Hello,

We sell toys under our own brand and have them made under contract. For next year we want a small folding quadcopter with a camera, for teenagers flying in the living room and the park. We expect to sell 100,000 a year.

Ready to fly, it should fit in a 320 mm square and weigh no more than 120 g. Packed, it goes into a 200 × 150 × 60 mm space in the carton. Parts that come off by hand may lie beside it.

It should hover for 9 minutes on one battery. Buyers already own our 3.7 V charging lead with a two-pole BT2.0 socket, so the battery must fit that, and they must be able to swap it without tools. The craft pairs with our 2.4 GHz handset, sends live pictures to a phone, and holds its height when the sticks are let go. At dusk the pilot must be able to tell front from back.

Beginners fly into walls. The blades shouldn't be what touches first, and the craft should survive a 1.5 m fall onto a hard floor. The arms must never fold in flight. Many of our returns are machines with a propeller on the wrong rotor. Please make that impossible, and let owners change a propeller with a small screwdriver.

We aim at 9 dollars ex works, without handset and packaging.

The factory is a plastics moulder with a toy assembly line. Its moulds open straight, with one side slide at most. Assembly is by hand with electric screwdrivers, and nobody on the line can adjust anything by feel.

Could you send us a design?

Kind regards,
Product manager, flying toys

**Design reasoning**

Two demands pull against each other. Nine minutes in the air wants large, slow rotors, while the carton and the price want a small craft with cheap motors. I start with the rotors.

My mass budget is 92 g. Adding up the pieces gives nearer 104 g, an estimate until the first mouldings are weighed, so I size the drive for 104 g. Each rotor then lifts 0.104 × 9.81 / 4 = 0.26 N in a hover.

**Large rotors on a small motor**

The 320 mm square leaves room for four propellers of 115 mm, with axes 136 mm apart across the craft and 127 mm apart along it. The blade circles clear each other by 127 − 115 = 12 mm. A disc of 0.0104 m² needs an ideal 0.8 W for 0.26 N. The obvious alternative, 55 mm propellers straight on the motor shafts, needs 115/55 = 2.1 times that and costs half the flight time.

A cheap 7 × 20 mm brushed coreless motor can't turn the large propeller directly. The propeller takes about 2.8 mN·m at 5,600 rpm, and the motor is rated at 1 mN·m. Brushless motors could do it, but each needs a three-phase driver, which the 9 dollars won't carry. So I gear down: 13 teeth to 61 at module 0.3, a ratio of 4.69. The motor then gives 2.8 / (4.69 × 0.9) = 0.66 mN·m in a hover, at 26,000 rpm. It stands 11.1 mm inboard of the rotor, shaft down, with the gears underneath in a covered pod.

The pinion is PA6 and the wheel acetal, a pair that runs dry. The rotor shaft is headed from stainless wire. It runs at 1.46 mm diameter in two oil-filled bronze bushes of 1.5 mm bore, their centres 15.1 mm apart. The wheel's hub bears on the lower bush and carries the lift. An acetal hub on the shaft's upper end has a flatted spigot that drives the propeller, so the screw on top only holds it down. The clockwise spigot is 3.6 mm with one flat, the other 4 mm with two. The larger is 0.3 mm too wide for the smaller socket, and the round side of the smaller fouls the second flat of the larger socket. No propeller fits the other hand's hub.

**An arm that stays out**

I consider arms that fold downward and arms that fold sideways. On a horizontal hinge, lift and every hard landing work straight on the latch. On a vertical pivot lift has no moment about the axis, and it is mainly the rotor's reaction, 6 mN·m at most, that tries to turn the arm. I choose vertical pivots, 34 mm from the rotor.

The arms fold 112° toward the waist. The axes of front and rear pods then stand 27 mm apart; each pod is 23 mm across, which leaves 4 mm. With the guards off and all blades turned parallel, the package is about 181 × 127 × 48 mm.

A hinge held by screw friction would depend on how hard each assembler drives the screw. Instead the arm turns on a hollow 5.8 mm pivot of the lower shell. A post of the canopy stands inside the pivot and takes the screw from below, so tightening can't clamp the arm. A spring presses an acetal plunger into a 120° notch in the arm's eye. The spring's rate is about 7 N/mm and it is squeezed by 2.1 mm, so it gives about 15 N. The notch's flank alone holds 15 × tan 30° × 6.2 mm = 54 mN·m, nine times the rotor's peak. With friction I estimate 115 mN·m, or 3.4 N at the pod, still to be tested. In a hard crash that pushes it toward the waist, the arm gives way, and the owner pushes it back. The lock that I ask for below puts an end to that.

The eye has one notch for the open arm and one on each side for the folded arm, so a single moulding serves all four corners. That saves a second mould for the other hand.

**Keeping the blades off the wall**

Each guard is a slim bow on two struts. Its outer face stands more than 11 mm outside the blade tips, and its ends turn up and run out further. A guard fixed for good would stop the arms from folding, so it plugs into the pod with two stiff pegs and two spring hooks. Polypropylene suits hooks that bend often, and it suits propellers that strike things.

**Body, battery and boards**

At 100,000 sets a year, 400,000 of some parts, moulding is the only sensible process for the plastic. Canopy, lower shell, tray, door and arms are ABS with walls of about 1 mm and 0.8° of draft. The two shells meet at a seam 18.5 mm above the floor, which is also where the moulds part. The arm windows open onto that seam, so they need no slides. Only the lower shell has one, for the camera's opening. The camera is fixed, which avoids a tilting mount.

The cell is a 600 mAh pouch, 43 × 25 × 8.5 mm, with its own protection board. It lies low in the body, on the door and under an upturned tray. A small hinge is easily broken, so the door slides out through the slope of the tail once a thumb presses in its tongue. The BT2.0 pair carries 9 A. Four motors held to 2 A each plus lights, video and electronics come to 8.4 A. The leads lie in loops long enough to bring the plug about 20 mm out of the bay, where fingers can part it.

The flight board sits on top of the tray with gyro, radio and barometer. Foam over the barometer keeps the rotors' wash off its port. The aerial is a 31 mm wire, a quarter wave at 2.4 GHz. A bought Wi-Fi board stands upright behind the nose camera. Each arm carries a lamp under its beam, blue in front and red behind. Seen from more than about 15° above, the beam would hide it, so a second lamp of the same colour stands in a small turret on top, level with the pod's rim. It is pushed in from below, ahead of the lower lamp's lens, and the two share 15 mA from one pair of leads.

Two motor leads and two lamp leads run inside each beam and round the pivot's boss. Folding draws in about 9 mm of lead, 112° at a radius of 4 to 5 mm, and a loop inside the body pays it out. They end in one keyed four-pole plug per arm.

**Putting it together**

Each arm is built first, with bushes, motor, shaft, hub, lamps and cover. Camera, video board and the tray with its flight board go into the lower shell. Plungers and springs drop into troughs that retain them, the arms press onto their pivots, and the plugs go in. The canopy closes with eight screws from below. Guards, propellers, battery and door come last. Nothing is adjusted. With the canopy off again, arms and detents stay in place. A worn motor pushes up and out between the prongs of its cage, though its leads must be drawn from the arm's plug or spliced.

**Against the brief**

Three changes that I ask for below, to guard, hinge and drive, aren't yet in the model that follows. All three alter moulded parts, so it can't be released without them.

- Volume: met by moulding. No tool needs more than one slide, and the line sets nothing by feel. Screwdrivers alone won't do, though: bushes, motors, gears and hubs are pressed, and lamps and lens bezel are glued. Please ask the factory whether its line can take that on.
- Size ready to fly: met, 288 × 290 mm over the guards' tips.
- Packed size: met, 181 × 127 × 48 mm with guards off and blades parallel. Blades left askew will collide.
- Mass: open. The model meets it on the budget of 92 g and on the estimate of 104 g, but the three changes must fit into the 16 g that the estimate leaves, and the whole is to be weighed.
- Nine minutes: probably missed by a little. A hover takes about 3.5 A, so 0.6 Ah × 85% / 3.5 A gives 8.7 minutes. A larger cell adds weight that this drive can't spare. So a stronger drive has to be worked out, at some cost in mass and price, that carries the full 120 g on the 9 A of the battery plug. A hover then takes up to about 3.5 × (120 / 104)^1.5 = 4.3 A, so the cell needs 9 / 60 × 4.3 / 0.85 = 0.76 Ah and a larger bay.
- Battery: met; it has the BT2.0 plug and comes out without tools.
- Handset, live picture and height hold: the hardware is there; to be tested with the controller's software. The radio must speak your handset's protocol, which I still need from you.
- Front and back at dusk: blue and red lamps show it, under the beams from below and on top of them from above. The motor's cage hides an upper lamp only from straight outboard, where the other one of its colour still shows. All are faintest when seen from near the craft's own height, so it is to be tested there.
- Walls: met for a flat wall, up to about 30° of tilt, but missed for narrow things. Between the bows the blades are open, so a table leg can strike them, and a curtain or a finger can reach them from above, and a finger from below too. Each bow must become a closed ring that still lifts off by hand, with its clearance checked in the 12 mm between neighbouring blade circles. The two struts alone can't keep the ring's inner half off the blades, so a further support has to be worked out. Above and below, the blades stay open, as is usual on quadcopters for teenagers, so the pack must warn of them, and a test must show that they don't cut a finger. If they do, the ring needs a grille over and under the blades.
- Fall of 1.5 m: probably missed where a bow lands first. The struts are slim, and a hand that bends a bow with more than about 6 N may set it for good. The fall brings 0.104 × 9.81 × 1.5 = 1.5 J, which 6 N takes up only over 250 mm. So the new ring needs stronger struts, and the whole is then to be tested.
- Arms in flight: missed. In free flight they hold, with nine times the rotor's peak torque before friction. A hard knock can still fold one, so each hinge needs a positive lock that only a hand releases, and that has to be worked out. The arm then no longer gives way in a crash, so the fall must be tested with it locked.
- Propellers: one screw each, and keyed by hand of rotation. On the wrong hub a propeller jams by only about 0.3 mm, so it is to be tested whether an owner can force it down with the screw. If so, the two spigots must differ more. On the line nothing stops a hub from being pressed onto the wrong arm, so the hover test must catch that.
- Price: not costed. Parts, moulds and assembly have to be priced against the 9 dollars, with the three changes included, before release. Brushed motors, one arm for four corners and a fixed camera serve it.

The weakest point is lift. I estimate 1.6 times the weight on a full cell and only 1.2 times at 3.5 V, where the controller lands. Motor and propeller must be tested together before any mould is cut.

design.py (build123d, millimetres) builds the pieces and their assembly, and ends with product, the parts list, where each made piece names the folder of its shop programs. Its other words: bodies: what moves as one, the first standing still; joins: how the copies of a body hold; joints: a tree, each at 0 in the pose drawn; after: joints that move first; holds_by: the pair that keeps a setting, or hand, or load; lifted: off the floor for this move; stops: copies that meet at the end of a range; couples: gears, screws, belts and cables; followers: pushed along until they touch; springs: their two ends; cables: drawn only; order: each copy with the way it comes from, and how far; show: about six seconds of the product at work; comes_out: pulls right out; limbs: a latch, tab or flap that bends as part of its piece; yearly: how many are made in a year; spec: the ratings, loads, sizes and flows of such a product; drives: what moves each axis; tools: tool points with their payload; balances: it walks, flies, swims or balances; tolerances: datums, sizes and fits that matter, by piece. Part 1 of 3:

FILE: design.py
"""Folding toy camera quadcopter: nose toward -y, four geared rotors on arms that fold toward the waist."""

import functools
import math

from build123d import *


# ---- Moulding and fits
WALL, SKIN = 1.0, 0.9  # the canopy and the pods have the thinner wall
DRAFT = 0.8  # degrees
GRIP, RIB_GRIP = 0.06, 0.1  # press fits in plastic, on the diameter: on a knurl, and on crush ribs
PINION_GRIP, PINION_BORE_BAND = 0.05, [-0.04, 0.02]  # on the motor's plain shaft; the bore's core pin is ground to this band
GLUE_GAP = 0.1
PLAY = 0.2  # running and slip fits in plastic, on the diameter
LEAD_IN = 0.3
BIG_SCREW, BIG_PILOT, BIG_CLEAR, BIG_RECESS = 1.7, 1.3, 1.9, 3.7  # pan-head tapping screws of the body
SMALL_SCREW, SMALL_PILOT, SMALL_CLEAR, SMALL_RECESS = 1.4, 1.1, 1.6, 3.1  # those of pods and propellers
SHELL_SCREW_L, INNER_SCREW_L, SMALL_SCREW_L = 6, 5, 5

# ---- Axes
ROTOR_X, ROTOR_Y = 68, 63.5
ARM_ANGLE = 28.5  # from the x axis
ARM_LENGTH = 34  # hinge to rotor
FOLD = 112
CORNERS = {"front left": (1, -1), "front right": (-1, -1), "rear left": (1, 1), "rear right": (-1, 1)}
BLADE_ANGLES = {"front left": 62, "front right": 127, "rear left": 121, "rear right": 56}

# ---- Canopy: half outlines run from nose to tail, and each edge has its own slope
SEAM_Z, SKIRT_Z, HIP_Z, CROWN_Z = 18.5, 26, 27.5, 33.7
SEAM = [(18, -62.5), (26, -51.5), (26.3, -12), (21.5, -3), (22.2, 9), (27, 28), (22, 60), (17, 64.5)]
SKIRT_LEAN = 0.6
HIP_TOP = [(18, -2), (19.3, 9.5), (20.8, 29), (17.6, 56), (15.6, 57.4)]  # from the waist on
RIDGE = [(16.2, 46), (15.5, 54.2)]  # the foot of the raised back behind the waist
BACK_SLOPES = [0.75, 0.7, 0.45, 0.5, 0.65, 0.65, 0.1]  # run for each mm of rise, from the nose on
CROWN_Y, CROWN_ALONG_R, CROWN_ACROSS_R = -8, 360, 130
GROOVE_Y, GROOVE_W, GROOVE_L, GROOVE_DEPTH = 55.2, 1.0, 31, 0.7
NOTCH_W, NOTCH_Y, NOTCH_Z = 6.5, 58, 25.2
SCOOP, SCOOP_Z, SCOOP_SLOPE = [(21.4, -3.5), (19.7, 3), (23.6, 15)], 20.4, 0.5  # the dent in the skirt at the waist, and the foot and slope of its ledge
BLEND = 1.5  # of the creases
STUB_R, STUB_L, STUB_TOP, STUB_BOTTOM, STUB_CHAMFER, STUB_FLARE = 6.8, 22, 25, 13.5, 1.4, 4  # each side flares by that angle toward the body
WINDOW_L = 12.5  # from the hinge inward, in the side of the stub that the arm folds to
BUTTON_Y, BUTTON_D, BUTTON_TOP, BUTTON_FLANGE_D, BUTTON_SEAT_Z, BUTTON_STEM_D = 11, 9.4, 33.6, 11.6, 30.6, 2.6
BUTTON_FLOAT = 0.4  # over the flange, so that the stack of shells and board can't hold the switch down

# ---- Lower shell
BELLY_Z, BELLY_STEP, BELLY_CHAMFER = 4, 0.3, 1.9
BELLY_LEANS = [2, 1.6, 1.3, 1.3, 1.3, 2.4, 2.4, 1.3, 1.3]
CHIN = [(-61.5, 13.3), (-45, BELLY_Z)]
TAIL = [(41, BELLY_Z), (64, 12)]
FEET = [(19.5, -36), (21.8, 35)]  # the pair on the +x side
FOOT_W, FOOT_L = 4.2, 5.6
KNEE_L, KNEE_Z, KNEE_T = 10, 8.5, 1.2  # the rib under each stub's root, from the hinge inward
EYE_Z, EYE_R, EYE_RECESS_R, EYE_FACE_Y, EYE_BACK_Y = 11.5, 5.3, 4.5, -58.7, -46  # the camera's housing under the nose
SHELL_SCREWS = [(18.2, -53.6, 22.5), (12, 51.5, 21.5)]  # x, y and the top of the boss
CHIN_BOSS_Z = 9.4  # the front bosses stand out of the chin
POST_D, SEAT_D, SEAT_DEPTH = 3.4, 5.6, 0.6  # canopy posts and the bosses that they stand in
LOCATORS = [(1, -22), (3, 3), (5, 57)]  # ribs that locate the canopy: edge of the seam, and y
LOCATOR_T, LOCATOR_L, LOCATOR_RISE = 1.2, 2.6, 2
VENTS, VENT_W, VENT_L, VENT_PITCH, VENT_Y = 7, 1.5, 4.2, 3, -40.5
OUTLETS, OUTLET_L, OUTLET_Y = 11, 5.5, 58  # under the tail

# ---- Hinge and detent
PIVOT_D, HINGE_SEAT_Z, HINGE_HUB_D, HINGE_FLOAT = 5.8, 16.6, 8, 0.15  # the arm turns on a hollow pivot of the lower shell, which takes the canopy's post
CAM_R, CAM_Z, NECK_W = 5.4, 19, 7.4  # under the cam the beam's walls run on into the hub; the arm's leads pass under them and round the pivot's boss
# A greased acetal plunger lies in a notch of the cam. It holds 115 mN m at a friction of 0.15, which is 3.4 N at the pod, and 140 at 0.2; at 0.4 it still lets go
NOSE_D, DETENT_DEPTH, NOTCH_ANGLE, NOTCH_EDGE_R = 3.2, 0.8, 120, 0.8
PLUNGER_Z, PLUNGER_W, PLUNGER_COLLAR, STEM_W, STEM_H = 20.95, 4.8, 1.0, 1.4, 2.4
SPRING_D, SPRING_WIRE, SPRING_COILS, SPRING_FREE, SPRING_L = 4.2, 0.6, 4, 7.6, 5.5  # 15 N in the notch, 20.5 N on the cam
TROUGH_TOP = 22.9  # lips at the trough's mouth keep plunger and spring in the lower shell while the arm is off
LIP_GAP = 0.4  # from the lips to the seated plunger's shoulders, so that it follows the cam through the hinge's play
TIE_REACH = 2.3  # a web ties the trough to the pivot's boss; on the side that the arm folds to, it ends short of the beam
STOP_RIB_T = 1.2

# ---- Arm and pod, about the rotor axis with +x outward
BEAM_W, BEAM_BOTTOM, BEAM_TOP = 7.6, 15, 22.9
BEAM_EDGE_R, POD_EDGE_R = 0.8, 0.4
BEAM_WALL, BEAM_CEILING = 1.2, 21.6
POD_R, POD_END_X, POD_END_W, POD_CORNER_R = 11.5, -17.5, 11.6, 1.8
POD_BOTTOM, POD_DECK, POD_RIM = 10.5, 25, 26
TOWER_D, TOWER_BOTTOM, TOWER_TOP, TOWER_BORE = 5.6, 15.2, 32.6, 2.8
GUSSET_ANGLES, GUSSET_T, GUSSET_TOP = (0, 60, -60, 112, -112), 1.2, 30
POD_VENT = [(-10, 6.1), (-5.4, 3.6), (-4.9, 8.2)]
CAGE_D, CAGE_SLOT, CAGE_TOP = 9.7, 2.6, 34.6
SLEEVE_Z, CLAW = 17.5, 0.3  # the cage's four prongs end in claws; a worn motor is pushed up and out between them
LEAD_SLOT = 3.8  # for the motor's leads
MOTOR_RIB_W, MOTOR_GAP = 0.8, 0.15  # four crush ribs hold the can and leave cooling gaps
COVER_SCREWS_X, COVER_BOSS_D = (11.5, -18.8), 3.1
COVER_BLOCK_D, COVER_LIP_H = 5.3, 1.2
SUMP_D, SUMP_Z, ANVIL_HOLE_D = 3.4, 7.5, 3.6  # room for the pinion's hub, and a way to back up the rotor shaft while its hub is pressed on
LENS_FROM_X, LENS_TO_X, LAMP_X, LENS_DOME_D, LENS_DOME_H = -16.8, -27.6, -23.8, 3.6, 0.9
LED_L, LED_W, LED_H = 3.5, 2.8, 1.9  # PLCC-2 (3528) package
UPPER_LAMP_X, UPPER_LAMP_Z, UPPER_LAMP_LIP = -22.2, 26.1, 0.5  # the face of the lamp on top of the beam, clear of the stub when folded and level with the pod's rim, and the lip over it

# ---- Rotor drive
MODULE, PINION_TEETH, WHEEL_TEETH, SHIFT, BACKLASH = 0.3, 13, 61, 0.3, 0.1
MOTOR_X = -MODULE * (PINION_TEETH + WHEEL_TEETH) / 2
MOTOR_D, MOTOR_L, MOTOR_SHAFT_D, MOTOR_SHAFT_L, MOTOR_NOSE_D, MOTOR_FACE_Z = 7, 20, 1.0, 5, 2.5, 13.7  # coreless motor 720
MOTOR_LEAD_D, MOTOR_LEAD_Y = 0.8, 1.4
PINION_Z, PINION_FACE, PINION_HUB_D, PINION_FLOOR = 10.9, 2.1, 2.6, 0.7  # its bore is blind, and stops on the end of the motor's shaft
WHEEL_Z, WHEEL_FACE, WHEEL_RIM_D, WHEEL_WEB = 11.1, 2, 15.6, 0.8
WHEEL_HUB_D, WHEEL_HOLES, WHEEL_HOLE_D = 4, 6, 3.6
WHEEL_PAD, WHEEL_PAD_D = (2.4, 30), 2.1  # radius and angle of the pad that takes the sprue, clear of the shaft's head
BUSH_BORE, BUSH_D, BUSH_L, BUSH_PROUD, END_FLOAT = 1.5, 3.5, 2.5, 0.1, 0.2
SHAFT_D, SHAFT_TOP, SHAFT_HEAD_D, SHAFT_HEAD_H = 1.46, 37.8, 2.8, 0.6
WHEEL_SEAT_D, WHEEL_SEAT_TOP, HUB_SEAT_D, HUB_SEAT_Z = 1.8, 14.2, 1.25, 34.1  # knurled; the upper knurl rises to 1.37 at most, and passes clear through wheel and bushes
HUB_D, HUB_SHOULDER_Z, SPIGOT_TOP = 5.2, 35.4, 43.6
SPIGOTS = {-1: (3.6, 1.45, 1), 1: (4, 1.4, 2)}  # for each hand: diameter, axis to flat, flats. Neither takes the other hand's propeller

# ---- Propeller. Rows: radius; leading edge across and height; trailing edge across and height; thickness
PROP_HUB_D, PROP_TOP, PROP_SEAT_Z = 6.2, 48, 44.7
PROP_CAP_L, PROP_CAP_Z = 11, 45.9  # the oval boss on top of the hub
BLADE = [(1.5, 1.8, 46.6, -1.8, 44.4, 1.7), (6, 3.5, 46.9, -4.3, 42.9, 1.3), (12, 6, 47.1, -8.7, 39.9, 1.1), (17, 7.1, 47.1, -10.9, 38.6, 1.05),
         (22, 7.1, 47, -10.6, 39.1, 1.05), (33, 6.4, 46.7, -8.3, 41.5, 0.95), (44, 5.6, 46.4, -6.1, 43.6, 0.9),
         (55, 4.5, 46.1, -4.4, 45, 0.85), (56.8, 3.5, 46, -3.7, 45.1, 0.85), (57.5, 2.4, 45.9, -2.7, 45.2, 0.85)]
BLADE_STRETCHES = [BLADE[:5], BLADE[4:8], BLADE[7:]]  # root, span and tip
CAMBER = 0.05

# ---- Guard. Bow rows: angle, radius, height, width, depth. Strut rows: radius, height, width, depth
BOW = [(0, 69, 31.4, 2.2, 2.6), (8, 68.7, 30.3, 2.2, 2.6), (16, 68.2, 28.1, 2.2, 2.6), (24, 68.4, 26.4, 2.3, 2.7), (33.5, 70, 25.9, 2.4, 2.8),
       (39, 72.3, 26.5, 2.3, 2.7), (44, 75.6, 29, 2.2, 2.7), (48, 78.8, 32.6, 2, 2.6), (51.5, 82, 36.5, 1.5, 1.9)]
STRUT_ANGLE = 33.5
STRUT = [(12.1, 23.1, 3.2, 3.4), (23, 21.7, 3, 3.3), (34, 21, 2.8, 3.1), (45, 21.3, 2.6, 2.9), (55, 22.5, 2.4, 2.6), (63, 24.2, 2.2, 2.3), (70, 25.9, 2.2, 2.1)]
COLLAR_T, COLLAR_BOTTOM, COLLAR_ANGLE = 1.3, 21, 48
LUG_X, LUG_Y, LUG_W, LUG_Z = 5.4, 2.5, 3.9, 23.8  # two lugs lie in notches of the pod
PEG_T, PEG_W, PEG_END_Z, SOCKET_Z = 2.4, 1.6, 15.8, 17.3  # under each lug a stiff peg and a spring hook share a socket
HOOK_T, HOOK_CATCH, HOOK_RAMP, HOOK_TRAVEL = 1.25, 0.45, 60, 4.4  # each hook presses with 1.7 N, and the ramps let go at a pull of 6 N or more

# ---- Battery bay
CELL_T, CELL_W, CELL_L, CELL_Y = 8.5, 25, 43, 9.4  # 852540 pouch with its protection board
BAY_W, BAY_L, BAY_Y, BAY_ROOF, BAY_WALL = 28.8, 61.2, 1, 16.5, 1.1
ROOF_SLOTS_Y, ROOF_SLOT_W, ROOF_SLOT_L = (-5.5, 22.5), 11, 22
AIR_NOTCHES_Y, AIR_NOTCH_L, AIR_NOTCH_Z, BAY_RIBS_Y = (-13.5, 11), 19, 15, (-26, -1.5, 23.5)
TRAY_BOSSES, TRAY_EAR_W, TRAY_BOSS_D = [(10, -32.8), (16.6, 31.4)], 6, 3.6
FENCE_Y, FENCE_L, FENCE_H = (-27, 23), 5, 1.5
OPENING_W, DOOR_W, DOOR_BACK, DOOR_OUT, DOOR_MOUTH = 26, 28.4, 50.5, 82, (40.5, 47.8, 52)  # the door leaves through a mouth in the slope of the tail, which is longer over its pressed tongue
DOOR_SLOTS, DOOR_SLOT_Y, DOOR_SLOT_W, DOOR_SLOT_L, DOOR_SLOT_PITCH = 5, -19, 2, 11, 4.4  # ahead of the cell, which lies on a closed floor
LATCH_W, LATCH_SLIT, LATCH_TIP, LATCH_ROOT, LATCH_TRAVEL = 15, 1.2, 33, 47.5, 5.5
CATCH_Y, LATCH_BARB, BARB_W = 36.5, 0.7, 2  # two barbs catch on the belly, and let go at 3.6 N on the grip
GRIP_W, GRIP_RIBS_Y = 8.4, (33.7, 36, 38.3)
PAD_W, PAD_L, PAD_T, PAD_Y = 20, 14, 3, 8  # squeezed by 25 to 33%

# ---- Electronics
BOARD_W, BOARD_FRONT, BOARD_BACK, BOARD_T, BOARD_Z, BOARD_CORNER_R = 34, -27, 29, 0.8, 21, 1
BOARD_HOLES, BOARD_HOLE_D = [(13.4, -14.5), (13.4, 16.5)], 2.2
PH_PITCH, PH_W, PH_BACK, PH_MOUTH, PH_H, PH_HOLE = 2, 9.9, 1.35, 6.25, 4.8, 0.75  # JST PH, 4 poles, side entry
PH_PLUG_W, PH_PLUG_H, PH_PLUG_IN, PH_PLUG_OUT = 8.7, 3.6, 4.6, 2.2
ARM_SOCKET_X = 10.5
AERIAL, AERIAL_HOLE, AERIAL_L = (13.2, 11.6), 0.7, 31  # a quarter-wave wire
BAROMETER, BAROMETER_SIZE = (12.8, -4.2), (2, 2.5, 0.95)  # BMP280
FOAM_W = 4.5  # open-cell foam over the barometer keeps the rotors' wash off its port
SH_W, SH_L, SH_H = 5, 4.25, 2.9  # JST SH, 3 poles, side entry
POWER_Y, POWER_PITCH, POWER_HOLE, POWER_LEAD_D = -18.5, 2.5, 1.2, 1.6  # the pigtail's two leads of 22 AWG are soldered through the board
POWER_W, POWER_T, POWER_GRIP_L, POWER_PLUG_IN, POWER_POLES = 6.4, 3.4, 7, 4, 3  # BT2.0 plug and socket
TACT_W, TACT_H, TACT_BODY_H, TACT_BUTTON_D, TACT_TRAVEL = 6, 7, 3.5, 3.5, 0.25
BEZEL_D, BEZEL_OPENING, BEZEL_L, BEZEL_FLANGE_D, BEZEL_PROUD = 6.8, 3.6, 3.8, 8.2, 0.3
BEZEL_KEY_W, BEZEL_KEY_H, CHEEK_W, CHEEK_T, CHEEK_L = 1.4, 0.5, 2, 1.1, 1.8
CAMERA_BARREL_D, CAMERA_BARREL_L, CAMERA_BASE, CAMERA_BASE_L = 4.8, 3.2, 5.6, 2.2
VIDEO_W, VIDEO_H, VIDEO_T, VIDEO_Y, VIDEO_Z = 24, 15, 0.8, -43, 7

FLOOR_Z = BELLY_Z + WALL
BOARD_TOP = BOARD_Z + BOARD_T
BAY_FRONT, BAY_BACK, TRAY_TOP = BAY_Y - BAY_L / 2, BAY_Y + BAY_L / 2, BAY_ROOF + WALL
TRAY_SCREWS, DOOR_TOP = [(side * x, y) for side in (1, -1) for x, y in TRAY_BOSSES], FLOOR_Z + WALL
POWER_STALL_Y = BAY_FRONT + PLAY + POWER_T / 2
NOSE_OFF = CAM_R - DETENT_DEPTH + NOSE_D / 2  # hinge axis to the centre of the seated plunger's nose
HINGE_HUB_Z = HINGE_SEAT_Z + HINGE_FLOAT
TROUGH_MOUTH = CAM_R + PLAY
COLLAR_OFF = TROUGH_MOUTH + WALL + LIP_GAP  # hinge axis to the seated plunger's shoulders
SPRING_SEAT = COLLAR_OFF + PLUNGER_COLLAR + SPRING_L
TROUGH_FLOOR = PLUNGER_Z - (SPRING_D + PLAY) / 2
MOTOR_TOP = MOTOR_FACE_Z + MOTOR_L
PINION_BOTTOM = MOTOR_FACE_Z - MOTOR_SHAFT_L - PINION_FLOOR
EYE = Location((0, EYE_FACE_Y, EYE_Z), (90 + DRAFT, 0, 0))  # +z looks forward, and down by the draft
LOW = (Align.CENTER, Align.CENTER, Align.MIN)


# ================================================================ Drawing aids

def lean(height):
    """What a drafted face moves in over that height."""
    return abs(height) * math.tan(math.radians(DRAFT))


def polar(radius, angle):
    return radius * math.cos(math.radians(angle)), radius * math.sin(math.radians(angle))


def mirrored(half):
    """Points on the +x side, with their mirror images in the opposite order."""
    return [*half, *((-x, y) for x, y in reversed(half))]


def inset(points, by):
    """A counter-clockwise polygon with its edges moved in: one distance, or one for each edge, starting with the edge that closes it."""
    by = by if isinstance(by, list) else [by] * len(points)
    edges = []
    for (x0, y0), (x1, y1), step in zip(points[-1:] + points[:-1], points, by):
        run = math.hypot(x1 - x0, y1 - y0)
        a, b = (y0 - y1) / run, (x1 - x0) / run
        edges.append((a, b, a * x0 + b * y0 + step))
    return [((c * e - b * f) / (a * e - b * d), (a * f - c * d) / (a * e - b * d)) for (a, b, c), (d, e, f) in zip(edges, edges[1:] + edges[:1])]


def all_round(values):
    """Values for the edges of a half outline, front edge first and rear edge last, continued round the other side."""
    return [*values, *values[-2:0:-1]]


def facets(*levels, mode=Mode.ADD):
    """Flat facets between polygons, each given as (points, height)."""
    add(Solid.make_loft([Wire.make_polygon([(x, y, z) for x, y in points]) for points, z in levels], ruled=True), mode=mode)


def block(x0, x1, y0, y1, root, tip, mode=Mode.ADD, draft=True):
    """A rectangular block that has these sizes at its root and narrows toward its tip."""
    (x0, x1), (y0, y1) = sorted((x0, x1)), sorted((y0, y1))
    corners = [(x1, y0), (x1, y1), (x0, y1), (x0, y0)]
    facets((corners, root), (inset(corners, lean(tip - root) * draft), tip), mode=mode)


def box(x0, x1, y0, y1, z0, z1, mode=Mode.ADD):
    block(x0, x1, y0, y1, z0, z1, mode, draft=False)


def post(at, d, root, tip, mode=Mode.ADD):
    """A drafted round post, or the room of a core pin, of diameter d at its tip."""
    add(Solid.make_cone(d / 2 + lean(tip - root), d / 2, abs(tip - root), Plane((*at, root), z_dir=(0, 0, tip - root))), mode=mode)


def bore(at, d, mouth, end, lead_in=0.0):
    """A plain bore from its mouth to its end, with a lead-in chamfer."""
    plane = Plane((*at, mouth), z_dir=(0, 0, end - mouth))
    add(Solid.make_cylinder(d / 2, abs(end - mouth), plane), mode=Mode.SUBTRACT)
    if lead_in:
        add(Solid.make_cone(d / 2 + lead_in, d / 2, lead_in, plane), mode=Mode.SUBTRACT)


def pilot(at, d, mouth, end):
    """A drafted hole for a tapping screw, of diameter d halfway down."""
    post(at, d - lean(end - mouth), mouth, end, Mode.SUBTRACT)


def ribbed_bore(d, ribs, mouth, end, lead_in):
    """A bore about z for a part of diameter d. Round crush ribs grip it, so that the wall isn't stretched."""
    radius, rib = (d + RIB_GRIP) / 2, 0.4
    with BuildPart(mode=Mode.PRIVATE) as room:
        with BuildSketch(Plane.XY.offset(mouth)):
            Circle(radius)
            with PolarLocations((d - RIB_GRIP) / 2 + rib, ribs):
                Circle(rib, mode=Mode.SUBTRACT)
        extrude(amount=end - mouth)
        add(Solid.make_cone(radius + lead_in, radius - 1.5 * RIB_GRIP, lead_in + 1.5 * RIB_GRIP, Plane((0, 0, mouth), z_dir=(0, 0, end - mouth))))
    return room.part


def turned(profile, mode=Mode.ADD):
    """Revolves a profile of (radius, height) about z."""
    revolve(Face(Wire.make_polygon([(r, 0, z) for r, z in profile])), Axis.Z, mode=mode)


def slab(profile, x0, x1, mode=Mode.ADD):
    """A side profile of (y, z), drawn across from x0 to x1."""
    extrude(Face(Wire.make_polygon([(x0, y, z) for y, z in profile])), x1 - x0, dir=(1, 0, 0), mode=mode)


def heading(corner):
    sx, sy = CORNERS[corner]
    x, y = polar(1, ARM_ANGLE)
    return math.degrees(math.atan2(sy * y, sx * x))


def spin(corner):
    """1 where the rotor turns counter-clockwise seen from above. Each arm folds the other way."""
    return math.prod(CORNERS[corner])


def rotor(corner):
    """An arm's frame: on the floor under its rotor, +x outward."""
    sx, sy = CORNERS[corner]
    return Location((sx * ROTOR_X, sy * ROTOR_Y, 0), (0, 0, heading(corner)))


def hinge(corner):
    return rotor(corner) * Pos(-ARM_LENGTH, 0, 0)


def point(frame, x=0.0, y=0.0, z=0.0):
    return tuple(round(v, 3) for v in (frame * Pos(x, y, z)).position)


HINGES = [point(hinge(corner))[:2] for corner in CORNERS]


# ================================================================ Canopy and lower shell

def crown(x, y):
    """The height of the canopy's back."""
    return CROWN_Z - (y - CROWN_Y) ** 2 / (2 * CROWN_ALONG_R) - x ** 2 / (2 * CROWN_ACROSS_R)


def stub(levels):
    """An arm stub about its hinge, through levels of (radius, height)."""
    with BuildPart() as part:
        for radius, z in levels:
            x, y = polar(radius, 90 - STUB_FLARE)
            root = y + (STUB_L + x) * math.tan(math.radians(STUB_FLARE))
            with BuildSketch(Plane.XY.offset(z)):
                with BuildLine():
                    ThreePointArc((x, -y), (radius, 0), (x, y))
                    Polyline((x, y), (-STUB_L, root), (-STUB_L, -root), (x, -y))
                make_face()
        loft(ruled=True)
    return part.part


def scoop(wall):
    """The dent in the left side of the waist: the hip's skirt runs on inward, over a sloping ledge."""
    (x0, y0), _, (x1, y1) = SCOOP
    outline, foot, top = inset([*SCOOP[::-1], (x0 + 4, y0 - 2), (x1 + 4, y1 + 2)], -wall), SCOOP_Z - 1, CROWN_Z
    ledge = lambda z: [(x + SCOOP_SLOPE * (SCOOP_Z - z) - 1.15 * wall, y) for x, y in ((x1 * 2 - x0, y1 * 2 - y0), (x0 * 2 - x1, y0 * 2 - y1))]
    with BuildPart() as dent:
        facets((outline, foot - 2 * wall), (inset(outline, -0.1 * (top - foot)), top))
        facets(*[([*ledge(z), (40, y0 * 2 - y1), (40, y1 * 2 - y0)], z) for z in (foot - 2 * wall, top)], mode=Mode.INTERSECT)
    return dent.part


@functools.cache
def canopy_body(wall=0.0):
    """The canopy as a solid, or with wall the room inside it."""
    base, knee = SEAM_Z - wall, SKIRT_Z - 0.65 * wall
    skirt = inset(mirrored(SEAM), SKIRT_LEAN + wall)
    half = skirt[:len(SEAM)]
    hips = mirrored(half[3:])
    back = mirrored([*half[:4], *((x - wall, y - wall) for x, y in RIDGE)])
    rise = CROWN_Z + 0.5 - knee
    with BuildPart() as raised_back:
        facets((back, knee), (inset(back, [s * rise for s in all_round(BACK_SLOPES)]), knee + rise))
        with BuildSketch(Plane.XZ.offset(-CROWN_Y), mode=Mode.PRIVATE) as arch:
            reach = SEAM[4][0] + STUB_R
            eave, peak = crown(reach, CROWN_Y) - wall, CROWN_Z - wall
            with BuildLine():
                Bezier((-reach, eave), (0, 2 * peak - eave), (reach, eave))
                Polyline((reach, eave), (reach, BELLY_Z), (-reach, BELLY_Z), (-reach, eave))
            make_face()
        swing = Axis((0, CROWN_Y, CROWN_Z - CROWN_ALONG_R), (1, 0, 0))
        revolve((Plane.XZ.offset(-CROWN_Y) * arch.sketch_local).face().rotate(swing, -15), swing, 30, mode=Mode.INTERSECT)
    with BuildPart() as body:
        facets((inset(mirrored(SEAM), wall), base), (skirt, knee))
        facets((hips, knee), (inset(mirrored(HIP_TOP), wall / 2), HIP_Z - wall))
        add(raised_back.part)
        shoulder, waist = SEAM[2][1] + 1, SCOOP[-1][1]
        creases = lambda y0, y1, z0, z1: body.edges().filter_by_position(Axis.Y, y0, y1).filter_by_position(Axis.Z, z0, z1)
        fillet(creases(2 * SEAM[0][1], shoulder, SEAM_Z + 1, CROWN_Z), BLEND - wall)  # nose and shoulders
        fillet(creases(waist, 2 * SEAM[-1][1], SEAM_Z + 1, knee + 0.01), BLEND - wall)  # hips and tail
        fillet(creases(shoulder, RIDGE[0][1], HIP_Z + 1, CROWN_Z).filter_by(lambda edge: abs(edge.tangent_at().Z) < 0.3), BLEND - wall)  # the raised back
        add([scoop(wall), mirror(scoop(wall), Plane.YZ, mode=Mode.PRIVATE)], mode=Mode.SUBTRACT)
        with Locations(*[hinge(corner) for corner in CORNERS]):
            add(stub([(STUB_R - wall, base), (STUB_R - wall - 0.15, STUB_TOP - STUB_CHAMFER - 0.4 * wall), (STUB_R - STUB_CHAMFER - 0.5 * wall, STUB_TOP - wall)]))
        block(-GROOVE_L / 2 - wall, GROOVE_L / 2 + wall, GROOVE_Y - GROOVE_W / 2 - wall, GROOVE_Y + GROOVE_W / 2 + wall, HIP_Z + 3, HIP_Z - GROOVE_DEPTH - wall, Mode.SUBTRACT)
        block(-NOTCH_W / 2 - wall, NOTCH_W / 2 + wall, NOTCH_Y - 1.1 * wall, SEAM[-1][1] + 2, HIP_Z + 1, NOTCH_Z - wall, Mode.SUBTRACT)
    return body.part


def arm_window(corner, root, tip):
    """The opening that an arm sweeps in its stub; its two ends are the arm's stops."""
    side, half, reach = -spin(corner), BEAM_W / 2 + 0.03, STUB_R + 4
    turn = lambda x, y: tuple(Vector(x, y).rotate(Axis.Z, FOLD))[:2]
    outline = [(0, -half), (reach, -half), polar(1.5 * reach, FOLD / 2), turn(reach, half), turn(0, half)]
    flare = inset(outline, -lean(tip - root))
    with BuildPart() as window:
        facets(([(x, side * y) for x, y in flare], root), ([(x, side * y) for x, y in outline], tip))
    return hinge(corner) * window.part


def canopy_window(corner):
    """It runs on along the side of the stub, where the lower shell's rib takes the folded arm."""
    side = -spin(corner)
    with BuildPart() as window:
        block(-WINDOW_L, -STUB_R / 2, side * (STUB_R - 2), side * (STUB_R + 3), SEAM_Z - 1, BEAM_TOP + 0.25)
    return arm_window(corner, SEAM_Z - 1, BEAM_TOP + 0.25) + hinge(corner) * window.part


def shell_window(corner):
    return arm_window(corner, SEAM_Z + 1, BEAM_BOTTOM - 0.25)


def hinge_cap():
    """About a hinge: the thrust ring over the arm's eye, and the rib that keeps plunger and spring down in their trough."""
    with BuildPart() as cap:
        post((0, 0), HINGE_HUB_D + PLAY, STUB_TOP - SKIN / 2, BEAM_TOP + HINGE_FLOAT)
        block(-SPRING_SEAT, -HINGE_HUB_D / 2 + 0.5, -SKIN / 2 - 0.05, SKIN / 2 + 0.05, STUB_TOP - SKIN / 2, PLUNGER_Z + SPRING_D / 2 + PLAY)
        post((0, 0), HINGE_HUB_D - 2 * SKIN, BEAM_TOP, STUB_TOP, Mode.SUBTRACT)
    return cap.part


def stop_rib(corner):
    """Runs from the detent's trough to the end of the window, and takes the folded arm."""
    side, face, floor = -spin(corner), BEAM_W / 2 + 0.03, STUB_BOTTOM + WALL / 2
    with BuildPart() as rib:
        block(CAM_R - 0.2, STUB_R + 2.4, side * face, side * (face + STOP_RIB_T + 0.2), floor, TROUGH_TOP)
        with Locations(Rot(0, 0, -side * FOLD) * Pos(0, 0, floor)):
            Box(2 * STUB_L, PLUNGER_W + PLAY + WALL, TROUGH_TOP - floor, align=LOW, mode=Mode.SUBTRACT)
    return hinge(corner) * Rot(0, 0, side * FOLD) * rib.part


def make_canopy():
    with BuildPart() as canopy:
        add(canopy_body())
        add(canopy_body(SKIN), mode=Mode.SUBTRACT)
        for corner in CORNERS:
            add(canopy_window(corner), mode=Mode.SUBTRACT)
        with Locations(*[hinge(corner) for corner in CORNERS]):
            add(hinge_cap())
        for at, _, top in screw_seats():
            roof, tip = STUB_TOP if at in HINGES else crown(*at), top - SEAT_DEPTH
            post(at, POST_D, roof - SKIN / 2, tip + LEAD_IN)
            with Locations((*at, tip)):
                Cone(POST_D / 2 - LEAD_IN, POST_D / 2, LEAD_IN, align=LOW)
            pilot(at, BIG_PILOT, tip, roof - 1.3 * SKIN)
        for x, y in mirrored([(VIDEO_W / 2 - 4, VIDEO_Y)]):  # ribs that keep the video board in its slots
            block(x - 0.6, x + 0.6, y - 1.8, y + 1.8, crown(x, y) - SKIN / 2, VIDEO_Z + VIDEO_H + 0.3)
        post((0, BUTTON_Y), BUTTON_FLANGE_D + 0.2, crown(0, BUTTON_Y) - SKIN / 2, BUTTON_SEAT_Z)  # the power button's guide
        bore((0, BUTTON_Y), BUTTON_D + 2 * PLAY, CROWN_Z, BUTTON_SEAT_Z, 1)
    return canopy.part


def ramp(line, y):
    (y0, z0), (y1, z1) = line
    return z0 + (z1 - z0) * (y - y0) / (y1 - y0)


def belly(y):
    """The height of the belly's outside."""
    return max(BELLY_Z, ramp(CHIN, y), ramp(TAIL, y))


def eye_cylinder(radius, depth, reach):
    """On the camera's axis, forward from that depth behind the housing's face."""
    return Solid.make_cylinder(radius, reach, Plane(EYE).offset(-depth))


def keyway(clearance=0.0):
    """On the camera's axis: the bezel's key, or with clearance its way through the shell."""
    with BuildPart() as key:
        box(-(BEZEL_KEY_W + clearance) / 2, (BEZEL_KEY_W + clearance) / 2, BEZEL_D / 2 - 0.5, BEZEL_D / 2 + BEZEL_KEY_H + clearance, -WALL, 0)
    return key.part


@functools.cache
def belly_body(wall=0.0):
    """The lower shell as a solid, or with wall the room inside it."""
    top, seam = SEAM_Z + wall, inset(mirrored(SEAM), BELLY_STEP + wall)
    chine = inset(seam, all_round(BELLY_LEANS))
    with BuildPart() as body:
        facets((inset(chine, BELLY_CHAMFER - 0.5 * wall), BELLY_Z + wall), (chine, BELLY_Z + BELLY_CHAMFER + 0.45 * wall), (seam, top))
        for line, inner, outer in ((CHIN, -40, -70), (TAIL, 35, 70)):
            slab([(inner, ramp(line, inner) + 1.12 * wall), (outer, ramp(line, outer) + 1.12 * wall), (outer, 0)], -40, 40, Mode.SUBTRACT)
        with Locations(*[hinge(corner) for corner in CORNERS]):
            add(stub([(STUB_R - 0.6 - 0.8 * wall, STUB_BOTTOM + wall), (STUB_R - wall - 0.1, STUB_BOTTOM + 0.5 + 0.8 * wall), (STUB_R - wall, top)]))
        with BuildSketch(Plane(EYE).offset(-wall)):  # the camera's housing
            Circle(EYE_R - wall)
            Polygon(*mirrored([(EYE_R - wall, 0), (EYE_R - wall + 0.2, EYE_R)]), align=None)
        extrude(amount=EYE_FACE_Y - EYE_BACK_Y)
        add(eye_cylinder(EYE_RECESS_R + wall, wall, 6), mode=Mode.SUBTRACT)
        for x, y in mirrored(FEET):
            sole = inset([(x + u, y + v) for u, v in mirrored([(FOOT_W / 2, -FOOT_L / 2), (FOOT_W / 2, FOOT_L / 2)])], wall)
            facets((sole, wall), (inset(sole, -2 * lean(STUB_BOTTOM)), STUB_BOTTOM))
    return body.part


def screw_seats():
    """The bosses that take the canopy's posts: place, height of the outside there, and top."""
    return [(at, STUB_BOTTOM, HINGE_SEAT_Z) for at in HINGES] + [((side * x, y), belly(y), top) for x, y, top in SHELL_SCREWS for side in (1, -1)]


def locators():
    """Where the locating ribs touch the inside of the canopy's skirt."""
    line = inset(mirrored(SEAM), SKIN + PLAY)
    return mirrored([(ramp([p[::-1] for p in line[edge:edge + 2]], y), y) for edge, y in LOCATORS])


def trough(corner):
    """At a hinge: the detent's trough. The plunger rides on its middle rib, with the nose between the lips and the stem in the slot of the end wall."""
    side, half, floor, back = -spin(corner), (PLUNGER_W + PLAY) / 2, STUB_BOTTOM + WALL / 2, -SPRING_SEAT - WALL
    outer, draft = half + WALL + lean(TROUGH_TOP - floor), lean(TROUGH_TOP - PLUNGER_Z)
    with BuildPart() as pockets:
        block(-SPRING_SEAT - draft, -COLLAR_OFF + LIP_GAP + draft, -half - draft, half + draft, TROUGH_TOP, floor)
        block(back, 0, -WALL / 2 - 0.1, WALL / 2 + 0.1, floor, TROUGH_FLOOR, Mode.SUBTRACT)
    with BuildPart() as part:
        block(back - lean(TROUGH_TOP - floor), -TROUGH_MOUTH + lean(PLUNGER_Z - floor), -outer, outer, floor, TROUGH_TOP)
        chamfer(part.edges().filter_by(lambda edge: edge.length > (TROUGH_TOP - floor) and edge.center().X < back and floor < edge.center().Z < PLUNGER_Z), 1)
        add(pockets.part, mode=Mode.SUBTRACT)
        with BuildSketch(Plane.XZ):  # the lead-in for the spring's end
            with Locations((0.2 - SPRING_SEAT, TROUGH_TOP)):
                Polygon((0, 0), (-0.7, 0), (0, -1), align=None)
        extrude(amount=half - PLAY, both=True, mode=Mode.SUBTRACT)
        block(-COLLAR_OFF, 0, -NOSE_D / 2 - PLAY, NOSE_D / 2 + PLAY, TROUGH_TOP, TROUGH_FLOOR, Mode.SUBTRACT)
        block(back - 1, -SPRING_SEAT + 1, -(STEM_W + PLAY) / 2 - draft, (STEM_W + PLAY) / 2 + draft, TROUGH_TOP, PLUNGER_Z - (STEM_H + PLAY) / 2, Mode.SUBTRACT)
        block(-TROUGH_MOUTH - 0.5, -WALL, side * TIE_REACH, -side * outer, floor, HINGE_SEAT_Z - 0.2)  # the web to the pivot's boss carries the spring's force
    return hinge(corner) * part.part


def under_shell():
    """The ribs under the stubs' roots, and the ends of the front screws' bosses."""
    with BuildPart() as rib:
        block(-STUB_L, -KNEE_L, -KNEE_T / 2, KNEE_T / 2, STUB_BOTTOM + WALL / 2, KNEE_Z)
    with BuildPart() as outside:
        with Locations(*[hinge(corner) for corner in CORNERS]):
            add(rib.part)
        for at in mirrored([SHELL_SCREWS[0][:2]]):
            post(at, SEAT_D + 0.2, STUB_BOTTOM, CHIN_BOSS_Z)
        add(belly_body(WALL / 2), mode=Mode.SUBTRACT)
    return outside.part


def make_detent_plunger():
    """About its hinge, as it lies in the notch. Its stem is longer than the free spring, so that it finds its slot before the spring bears."""
    back = COLLAR_OFF + PLUNGER_COLLAR
    with BuildPart() as plunger:
        with BuildSketch(Plane.XY.offset(PLUNGER_Z)):
            with Locations((-NOSE_OFF, 0)):
                Circle(NOSE_D / 2)
            Polygon(*[(-x, y) for y, x in mirrored([(NOSE_D / 2, NOSE_OFF), (NOSE_D / 2, COLLAR_OFF), (PLUNGER_W / 2, COLLAR_OFF), (PLUNGER_W / 2, back)])], align=None)
        extrude(amount=SPRING_D / 2, both=True)
        chamfer(plunger.edges().filter_by(GeomType.CIRCLE), LEAD_IN)  # the arm's cam pushes it back as the arm goes on
        box(-back - SPRING_FREE - 0.5, -back, -STEM_W / 2, STEM_W / 2, PLUNGER_Z - STEM_H / 2, PLUNGER_Z + STEM_H / 2)
        chamfer(plunger.faces().sort_by(Axis.X)[0].edges(), LEAD_IN)
    return plunger.part


def make_detent_spring():
    with BuildPart() as spring:
        Cylinder(SPRING_D / 2, SPRING_L, align=LOW)
        bore((0, 0), SPRING_D - 2 * SPRING_WIRE, 0, SPRING_L)
    return spring.part


def make_lower_shell():
    with BuildPart() as room:
        add(belly_body(WALL / 2))
        facets(*[(inset(mirrored(SEAM), 2 * WALL), z) for z in (SEAM_Z, SKIRT_Z)])
    with BuildPart() as inside:
        for at, floor, top in screw_seats():
            post(at, HINGE_HUB_D - PLAY if at in HINGES else SEAT_D, floor - 3, top)
        for at in TRAY_SCREWS:
            post(at, TRAY_BOSS_D, BELLY_Z, BAY_ROOF)
        for x, y in mirrored([(VIDEO_W / 2, VIDEO_Y)]):  # slotted posts for the video board
            block(x - 1.4, x + 1.4, y - 1.8, y + 1.8, BELLY_Z, VIDEO_Z + 8)
        for x, y in mirrored([(BAY_W / 2 + BAY_WALL + PLAY + 0.6, y) for y in FENCE_Y]):  # fences that locate the battery tray
            block(x - 0.55, x + 0.55, y - FENCE_L / 2, y + FENCE_L / 2, BELLY_Z, FLOOR_Z + FENCE_H)
        for x, y in locators():
            block(x - math.copysign(LOCATOR_L + 0.3, x), x + math.copysign(0.6, x), y - LOCATOR_T / 2 - 0.25, y + LOCATOR_T / 2 + 0.25, BELLY_Z, SEAM_Z)
        add(room.part, mode=Mode.INTERSECT)
    with BuildPart() as shell:
        add(belly_body())
        add(belly_body(WALL), mode=Mode.SUBTRACT)
        for corner in CORNERS:
            add(shell_window(corner), mode=Mode.SUBTRACT)
        add(inside.part)
        for x, y in locators():  # the ribs' tips stand inside the canopy's skirt
            block(x - math.copysign(LOCATOR_L - 0.3, x), x - math.copysign(0.1, x), y - LOCATOR_T / 2, y + LOCATOR_T / 2, SEAM_Z, SEAM_Z + LOCATOR_RISE)
        for corner in CORNERS:
            add(trough(corner))
            add(stop_rib(corner))
        add(under_shell())
        for at in HINGES:
            post(at, PIVOT_D, HINGE_SEAT_Z, BEAM_TOP - LEAD_IN)
            with Locations((*at, BEAM_TOP - LEAD_IN)):
                Cone(PIVOT_D / 2, PIVOT_D / 2 - LEAD_IN, LEAD_IN, align=LOW)
        for at, floor, top in screw_seats():
            mouth = BEAM_TOP if at in HINGES else top
            post(at, BIG_RECESS, floor - 3, top - SEAT_DEPTH - WALL, Mode.SUBTRACT)
            post(at, POST_D + PLAY, mouth, top - SEAT_DEPTH, Mode.SUBTRACT)
            bore(at, POST_D + PLAY + 2 * lean(mouth - top), mouth, mouth - LEAD_IN, LEAD_IN)
            bore(at, BIG_CLEAR, top, floor)
        for at in TRAY_SCREWS:
            pilot(at, BIG_PILOT, BAY_ROOF, BAY_ROOF - INNER_SCREW_L - 1)
        block(-VIDEO_W / 2 - PLAY - 0.1, VIDEO_W / 2 + PLAY + 0.1, VIDEO_Y - 0.62, VIDEO_Y + 0.62, VIDEO_Z + 8.5, VIDEO_Z, Mode.SUBTRACT)
        with BuildSketch(Plane.XY.offset(BELLY_Z - 0.2)):  # the door's opening and the vents
            side, tab = OPENING_W / 2, LATCH_W / 2 - BARB_W - PLAY
            Polygon(*mirrored([(side, BAY_FRONT), (side, CATCH_Y), (tab, CATCH_Y), (tab, DOOR_MOUTH[0] + 1)]), align=None)
            with Locations((0, VENT_Y)):
                with GridLocations(VENT_PITCH, 0, VENTS, 1):
                    SlotOverall(VENT_L, VENT_W, rotation=90)
        extrude(amount=WALL + 0.2, mode=Mode.SUBTRACT)
        with BuildSketch(Plane.XY.offset(BELLY_Z)):  # the door's mouth and the air's outlets
            (front, back, end), side, tongue = DOOR_MOUTH, DOOR_W / 2 + PLAY, LATCH_W / 2 + 2 * PLAY
            Polygon(*mirrored([(side, front), (side, back), (tongue, back), (tongue, end)]), align=None)
            with Locations((0, OUTLET_Y)):
                with GridLocations(VENT_PITCH, 0, OUTLETS, 1):
                    SlotOverall(OUTLET_L, VENT_W, rotation=90)
        extrude(amount=SEAM_Z - BELLY_Z, mode=Mode.SUBTRACT)
        add([eye_cylinder(BEZEL_D / 2, WALL, WALL), EYE * keyway(GLUE_GAP)], mode=Mode.SUBTRACT)
    return shell.part


def make_power_button():
    flange = BUTTON_SEAT_Z - BUTTON_FLOAT - WALL
    with BuildPart() as button:
        turned([(0, BOARD_TOP + TACT_H), (BUTTON_STEM_D / 2 - 0.15, BOARD_TOP + TACT_H), (BUTTON_STEM_D / 2, BUTTON_TOP - WALL), (BUTTON_D / 2 - WALL - 0.1, BUTTON_TOP - WALL),
                (BUTTON_D / 2 - WALL, flange), (BUTTON_FLANGE_D / 2, flange), (BUTTON_FLANGE_D / 2, flange + WALL), (BUTTON_D / 2, flange + WALL),
                (BUTTON_D / 2 - 0.05, BUTTON_TOP - LEAD_IN), (BUTTON_D / 2 - LEAD_IN, BUTTON_TOP), (0, BUTTON_TOP)])
    return button.part


def make_lens_bezel():
    """About its own axis, the face at z = 0."""
    seat = -BEZEL_PROUD - WALL
    with BuildPart() as bezel:
        turned([(BEZEL_OPENING / 2, -BEZEL_L), (BEZEL_OPENING / 2, -0.6), (BEZEL_OPENING / 2 + 0.4, 0), (BEZEL_D / 2 - LEAD_IN, 0), ((BEZEL_D - GLUE_GAP) / 2, -LEAD_IN), ((BEZEL_D - GLUE_GAP) / 2, seat),
                (BEZEL_FLANGE_D / 2, seat), (BEZEL_FLANGE_D / 2, WALL - BEZEL_L), (BEZEL_FLANGE_D / 2 - LEAD_IN, -BEZEL_L)])
        add(ribbed_bore(CAMERA_BARREL_D, 6, -BEZEL_L, -WALL, LEAD_IN), mode=Mode.SUBTRACT)
        with Locations((0, 0, -BEZEL_PROUD)):
            add(keyway())
        face, tip = (CAMERA_BASE + GLUE_GAP) / 2, -BEZEL_L - CHEEK_L
        for side in (1, -1):
            slab([(side * y, z) for y, z in ((face, WALL - BEZEL_L), (face, tip + 0.2), (face + 0.2, tip), (face + CHEEK_T, tip), (face + CHEEK_T, WALL - BEZEL_L))], -CHEEK_W / 2, CHEEK_W / 2)
    return bezel.part


# ================================================================ Battery bay

def tray_body(wall=0.0):
    side = BAY_WALL * (1 - wall / WALL)
    with BuildPart() as body:
        block(-BAY_W / 2 - side, BAY_W / 2 + side, BAY_FRONT - side, BAY_BACK + side, FLOOR_Z, TRAY_TOP - wall)
    return body.part


def tray_notches():
    """Under each ear the wall makes way for the lower shell's boss; beside the cell it lets air in; the door runs under the back wall."""
    half = TRAY_EAR_W / 2 + lean(BAY_ROOF - FLOOR_Z) + 0.05
    with BuildPart() as notches:
        for x, y in TRAY_SCREWS:
            block(x - half, x + half, y - half - 1, y + half + 1, FLOOR_Z, BAY_ROOF)
        for y in AIR_NOTCHES_Y:
            block(-BAY_W / 2 - 2 * WALL, BAY_W / 2 + 2 * WALL, y - AIR_NOTCH_L / 2, y + AIR_NOTCH_L / 2, FLOOR_Z, AIR_NOTCH_Z)
        block(-BAY_W / 2, BAY_W / 2, BAY_BACK - WALL, BAY_BACK + 2 * WALL, FLOOR_Z, DOOR_TOP + PLAY)
    return notches.part


def stall():
    """The joined plug and socket lie over the door against the bay's front wall, between two hooked ribs and two end stops."""
    back, end, foot = POWER_STALL_Y + (POWER_T + PLAY) / 2, POWER_GRIP_L + PLAY / 2, DOOR_TOP + POWER_W / 2
    root = BAY_ROOF + WALL / 2
    with BuildPart() as ribs:
        for side in (1, -1):
            x = side * POWER_GRIP_L / 2
            block(x - 0.55, x + 0.55, BAY_FRONT - WALL / 2, back + 1, root, DOOR_TOP + POWER_W + 2 * PLAY)
            block(x - 0.6, x + 0.6, back, back + 1.6, root, foot)
            block(side * end, side * (end + 1.3), BAY_FRONT - WALL / 2, POWER_STALL_Y - POWER_LEAD_D / 2 - PLAY, root, foot)
    return ribs.part


def make_battery_tray():
    with BuildPart() as tray:
        add(tray_body())
        add(tray_body(WALL), mode=Mode.SUBTRACT)
        add(tray_notches(), mode=Mode.SUBTRACT)
        with BuildSketch(Plane.XY.offset(BAY_ROOF)):
            with Locations(*TRAY_SCREWS):
                RectangleRounded(TRAY_EAR_W, TRAY_EAR_W, 1)
        extrude(amount=WALL)
        for side in (1, -1):  # ribs that keep the door down, and the cell in the middle and back from its plug
            for y in BAY_RIBS_Y:
                block(side * (CELL_W / 2 + 0.4), side * (BAY_W / 2 + 0.4), y - 0.6, y + 0.6, BAY_ROOF + 0.5, DOOR_TOP + PLAY)
            block(side * (CELL_W / 2 - 4), side * (BAY_W / 2 + 0.4), CELL_Y - CELL_L / 2 - 1.6, CELL_Y - CELL_L / 2 - 0.4, BAY_ROOF + 0.5, DOOR_TOP + 6)
        add(stall())
        for at in mirrored(BOARD_HOLES):
            post(at, BIG_PILOT + 2 * WALL, TRAY_TOP, BOARD_Z)
            pilot(at, BIG_PILOT, BOARD_Z, BAY_ROOF)
        with BuildSketch(Plane.XY.offset(BAY_ROOF)):
            with Locations(*[(0, y) for y in ROOF_SLOTS_Y]):
                RectangleRounded(ROOF_SLOT_L, ROOF_SLOT_W, 1.5)
            with Locations((0, POWER_Y + POWER_T)):  # the socket goes through this window, and its leads are pressed into the two notches, which take the pull
                RectangleRounded(POWER_W + 2, POWER_T + 0.6, 1)
            with Locations(*[(side * POWER_PITCH / 2, POWER_Y + 1) for side in (1, -1)]):
                SlotCenterToCenter(2, POWER_LEAD_D, rotation=90)
            with Locations(*TRAY_SCREWS):
                Circle(BIG_CLEAR / 2)
        extrude(amount=WALL, mode=Mode.SUBTRACT)
    return tray.part


def make_battery_door():
    """It slides in from the tail, on the edges of the belly's opening and under the tray's ribs. A thumb presses the tongue in by its grip and draws the door out."""
    with BuildPart() as door:
        with BuildSketch(Plane.XY.offset(FLOOR_Z)):
            Polygon(*mirrored([(DOOR_W / 2 - 1, BAY_FRONT), (DOOR_W / 2, BAY_FRONT + 2), (DOOR_W / 2, DOOR_BACK - 1), (DOOR_W / 2 - 1, DOOR_BACK)]), align=None)
            with Locations((0, DOOR_SLOT_Y)):
                with GridLocations(DOOR_SLOT_PITCH, 0, DOOR_SLOTS, 1):
                    SlotOverall(DOOR_SLOT_L, DOOR_SLOT_W, rotation=90, mode=Mode.SUBTRACT)
            inner, outer = LATCH_W / 2, LATCH_W / 2 + LATCH_SLIT
            Polygon(*mirrored([(outer, LATCH_TIP - LATCH_SLIT), (outer, LATCH_ROOT), (inner, LATCH_ROOT), (inner, LATCH_TIP)]), align=None, mode=Mode.SUBTRACT)
        extrude(amount=WALL)
        chamfer(door.edges().group_by(Axis.Y)[0].sort_by(Axis.Z)[-1], LEAD_IN)  # rides under the cell
        catch, crest = CATCH_Y - PLAY, FLOOR_Z - LATCH_BARB
        for x in (-inner, inner - BARB_W):
            slab([(LATCH_TIP + PLAY, FLOOR_Z), (catch - 1, crest), (catch, crest), (catch, FLOOR_Z)], x, x + BARB_W)
        for y in GRIP_RIBS_Y:
            block(-GRIP_W / 2, GRIP_W / 2, y - 0.55, y + 0.55, FLOOR_Z, BELLY_Z - 0.5)
    return door.part


def make_cell_pad():
    with BuildPart() as pad:
        with BuildSketch():
            RectangleRounded(PAD_W, PAD_L, 1)
        extrude(amount=PAD_T)
    return pad.part


def make_barometer_foam():
    with BuildPart() as foam:
        with BuildSketch():
            RectangleRounded(FOAM_W, FOAM_W, 1)
        extrude(amount=PAD_T)
    return foam.part


# ================================================================ Arm and pod

def pod_outline(z, inward=0.0):
    """Round about the rotor, narrowing past the motor to the beam."""
    corner = Vector(POD_END_X, POD_END_W / 2)
    touch = polar(POD_R, math.degrees(math.atan2(corner.Y, corner.X) - math.acos(POD_R / corner.length)))
    with BuildSketch(Plane.XY.offset(z)) as outline:
        with BuildLine():
            ThreePointArc((touch[0], -touch[1]), (POD_R, 0), touch)
            Polyline(touch, corner, (corner.X, -corner.Y), (touch[0], -touch[1]))
        make_face()
        fillet(outline.vertices().group_by(Axis.X)[0], POD_CORNER_R)
        if inward:
            offset(amount=-inward)
    return outline.sketch

def guard_sockets(grow=0.0):
    """The notches for the guard's lugs, and the sockets under them."""
    x, near, far, gap = LUG_X - grow, LUG_Y - grow, LUG_Y + LUG_W + grow, PLAY + lean(POD_RIM - LUG_Z)
    with BuildPart() as rooms:
        for side in (1, -1):
            block(x - gap - 0.05, POD_R + 1, side * (near - gap - 0.05), side * (far + gap), POD_RIM, LUG_Z - grow)
            block(x - PLAY, LUG_X + PEG_T + PLAY + grow, side * (near - PLAY), side * (far + PLAY - 0.05), LUG_Z, SOCKET_Z)
    return rooms.part


def motor_bore():
    """The motor's room, and the throat between the claws, up to its narrowest."""
    with BuildPart() as room:
        post((MOTOR_X, 0), MOTOR_D + 2 * MOTOR_GAP, SLEEVE_Z, MOTOR_TOP - MOTOR_GAP)
        with Locations((MOTOR_X, 0, MOTOR_TOP - MOTOR_GAP)):
            Cone(MOTOR_D / 2 + MOTOR_GAP, MOTOR_D / 2 - CLAW, MOTOR_GAP + CLAW, align=LOW)
    return room.part


def beam_core():
    """The room under the beam, which runs on through the end of the pod."""
    with BuildPart() as room:
        block(-ARM_LENGTH, POD_END_X + 2, -BEAM_W / 2 - 0.1, BEAM_W / 2 + 0.1, POD_BOTTOM, BEAM_BOTTOM)
    return room.part


def crush_rib():
    """About the motor's axis. It narrows toward the mouth of the bore."""
    with BuildPart() as rib:
        block(MOTOR_D / 2 - 0.5, MOTOR_D / 2 + 0.9, -MOTOR_RIB_W / 2, MOTOR_RIB_W / 2, MOTOR_TOP + CLAW, SLEEVE_Z)
    return rib.part


def beam():
    with BuildPart() as bar:
        block(-ARM_LENGTH, POD_END_X + SKIN, -BEAM_W / 2, BEAM_W / 2, BEAM_BOTTOM, BEAM_TOP)
        fillet(bar.edges().filter_by(Axis.X).group_by(Axis.Z)[-1], BEAM_EDGE_R)
    return bar.part


def hinge_cam():
    """About the hinge. It has a notch for the open arm and one to each side for the folded, so that one arm serves all four corners."""
    x, y = polar(3, NOTCH_ANGLE / 2)
    with BuildPart() as cam:
        for z in (CAM_Z, BEAM_TOP):
            radius, apex = CAM_R - lean(z - CAM_Z), NOSE_OFF - (NOSE_D / 2 + lean(z - CAM_Z)) / math.sin(math.radians(NOTCH_ANGLE / 2))
            with BuildSketch(Plane.XY.offset(z)) as outline:
                Circle(radius)
                for turn in (0, FOLD, -FOLD):
                    with Locations(Rot(0, 0, 180 + turn)):
                        Polygon((apex, 0), (apex + x, -y), (apex + x, y), align=None, mode=Mode.SUBTRACT)
                fillet([v for v in outline.vertices() if v.X < radius - 1 and math.hypot(v.X, v.Y) > radius - 0.1], NOTCH_EDGE_R)
        loft(ruled=True)
    return cam.part
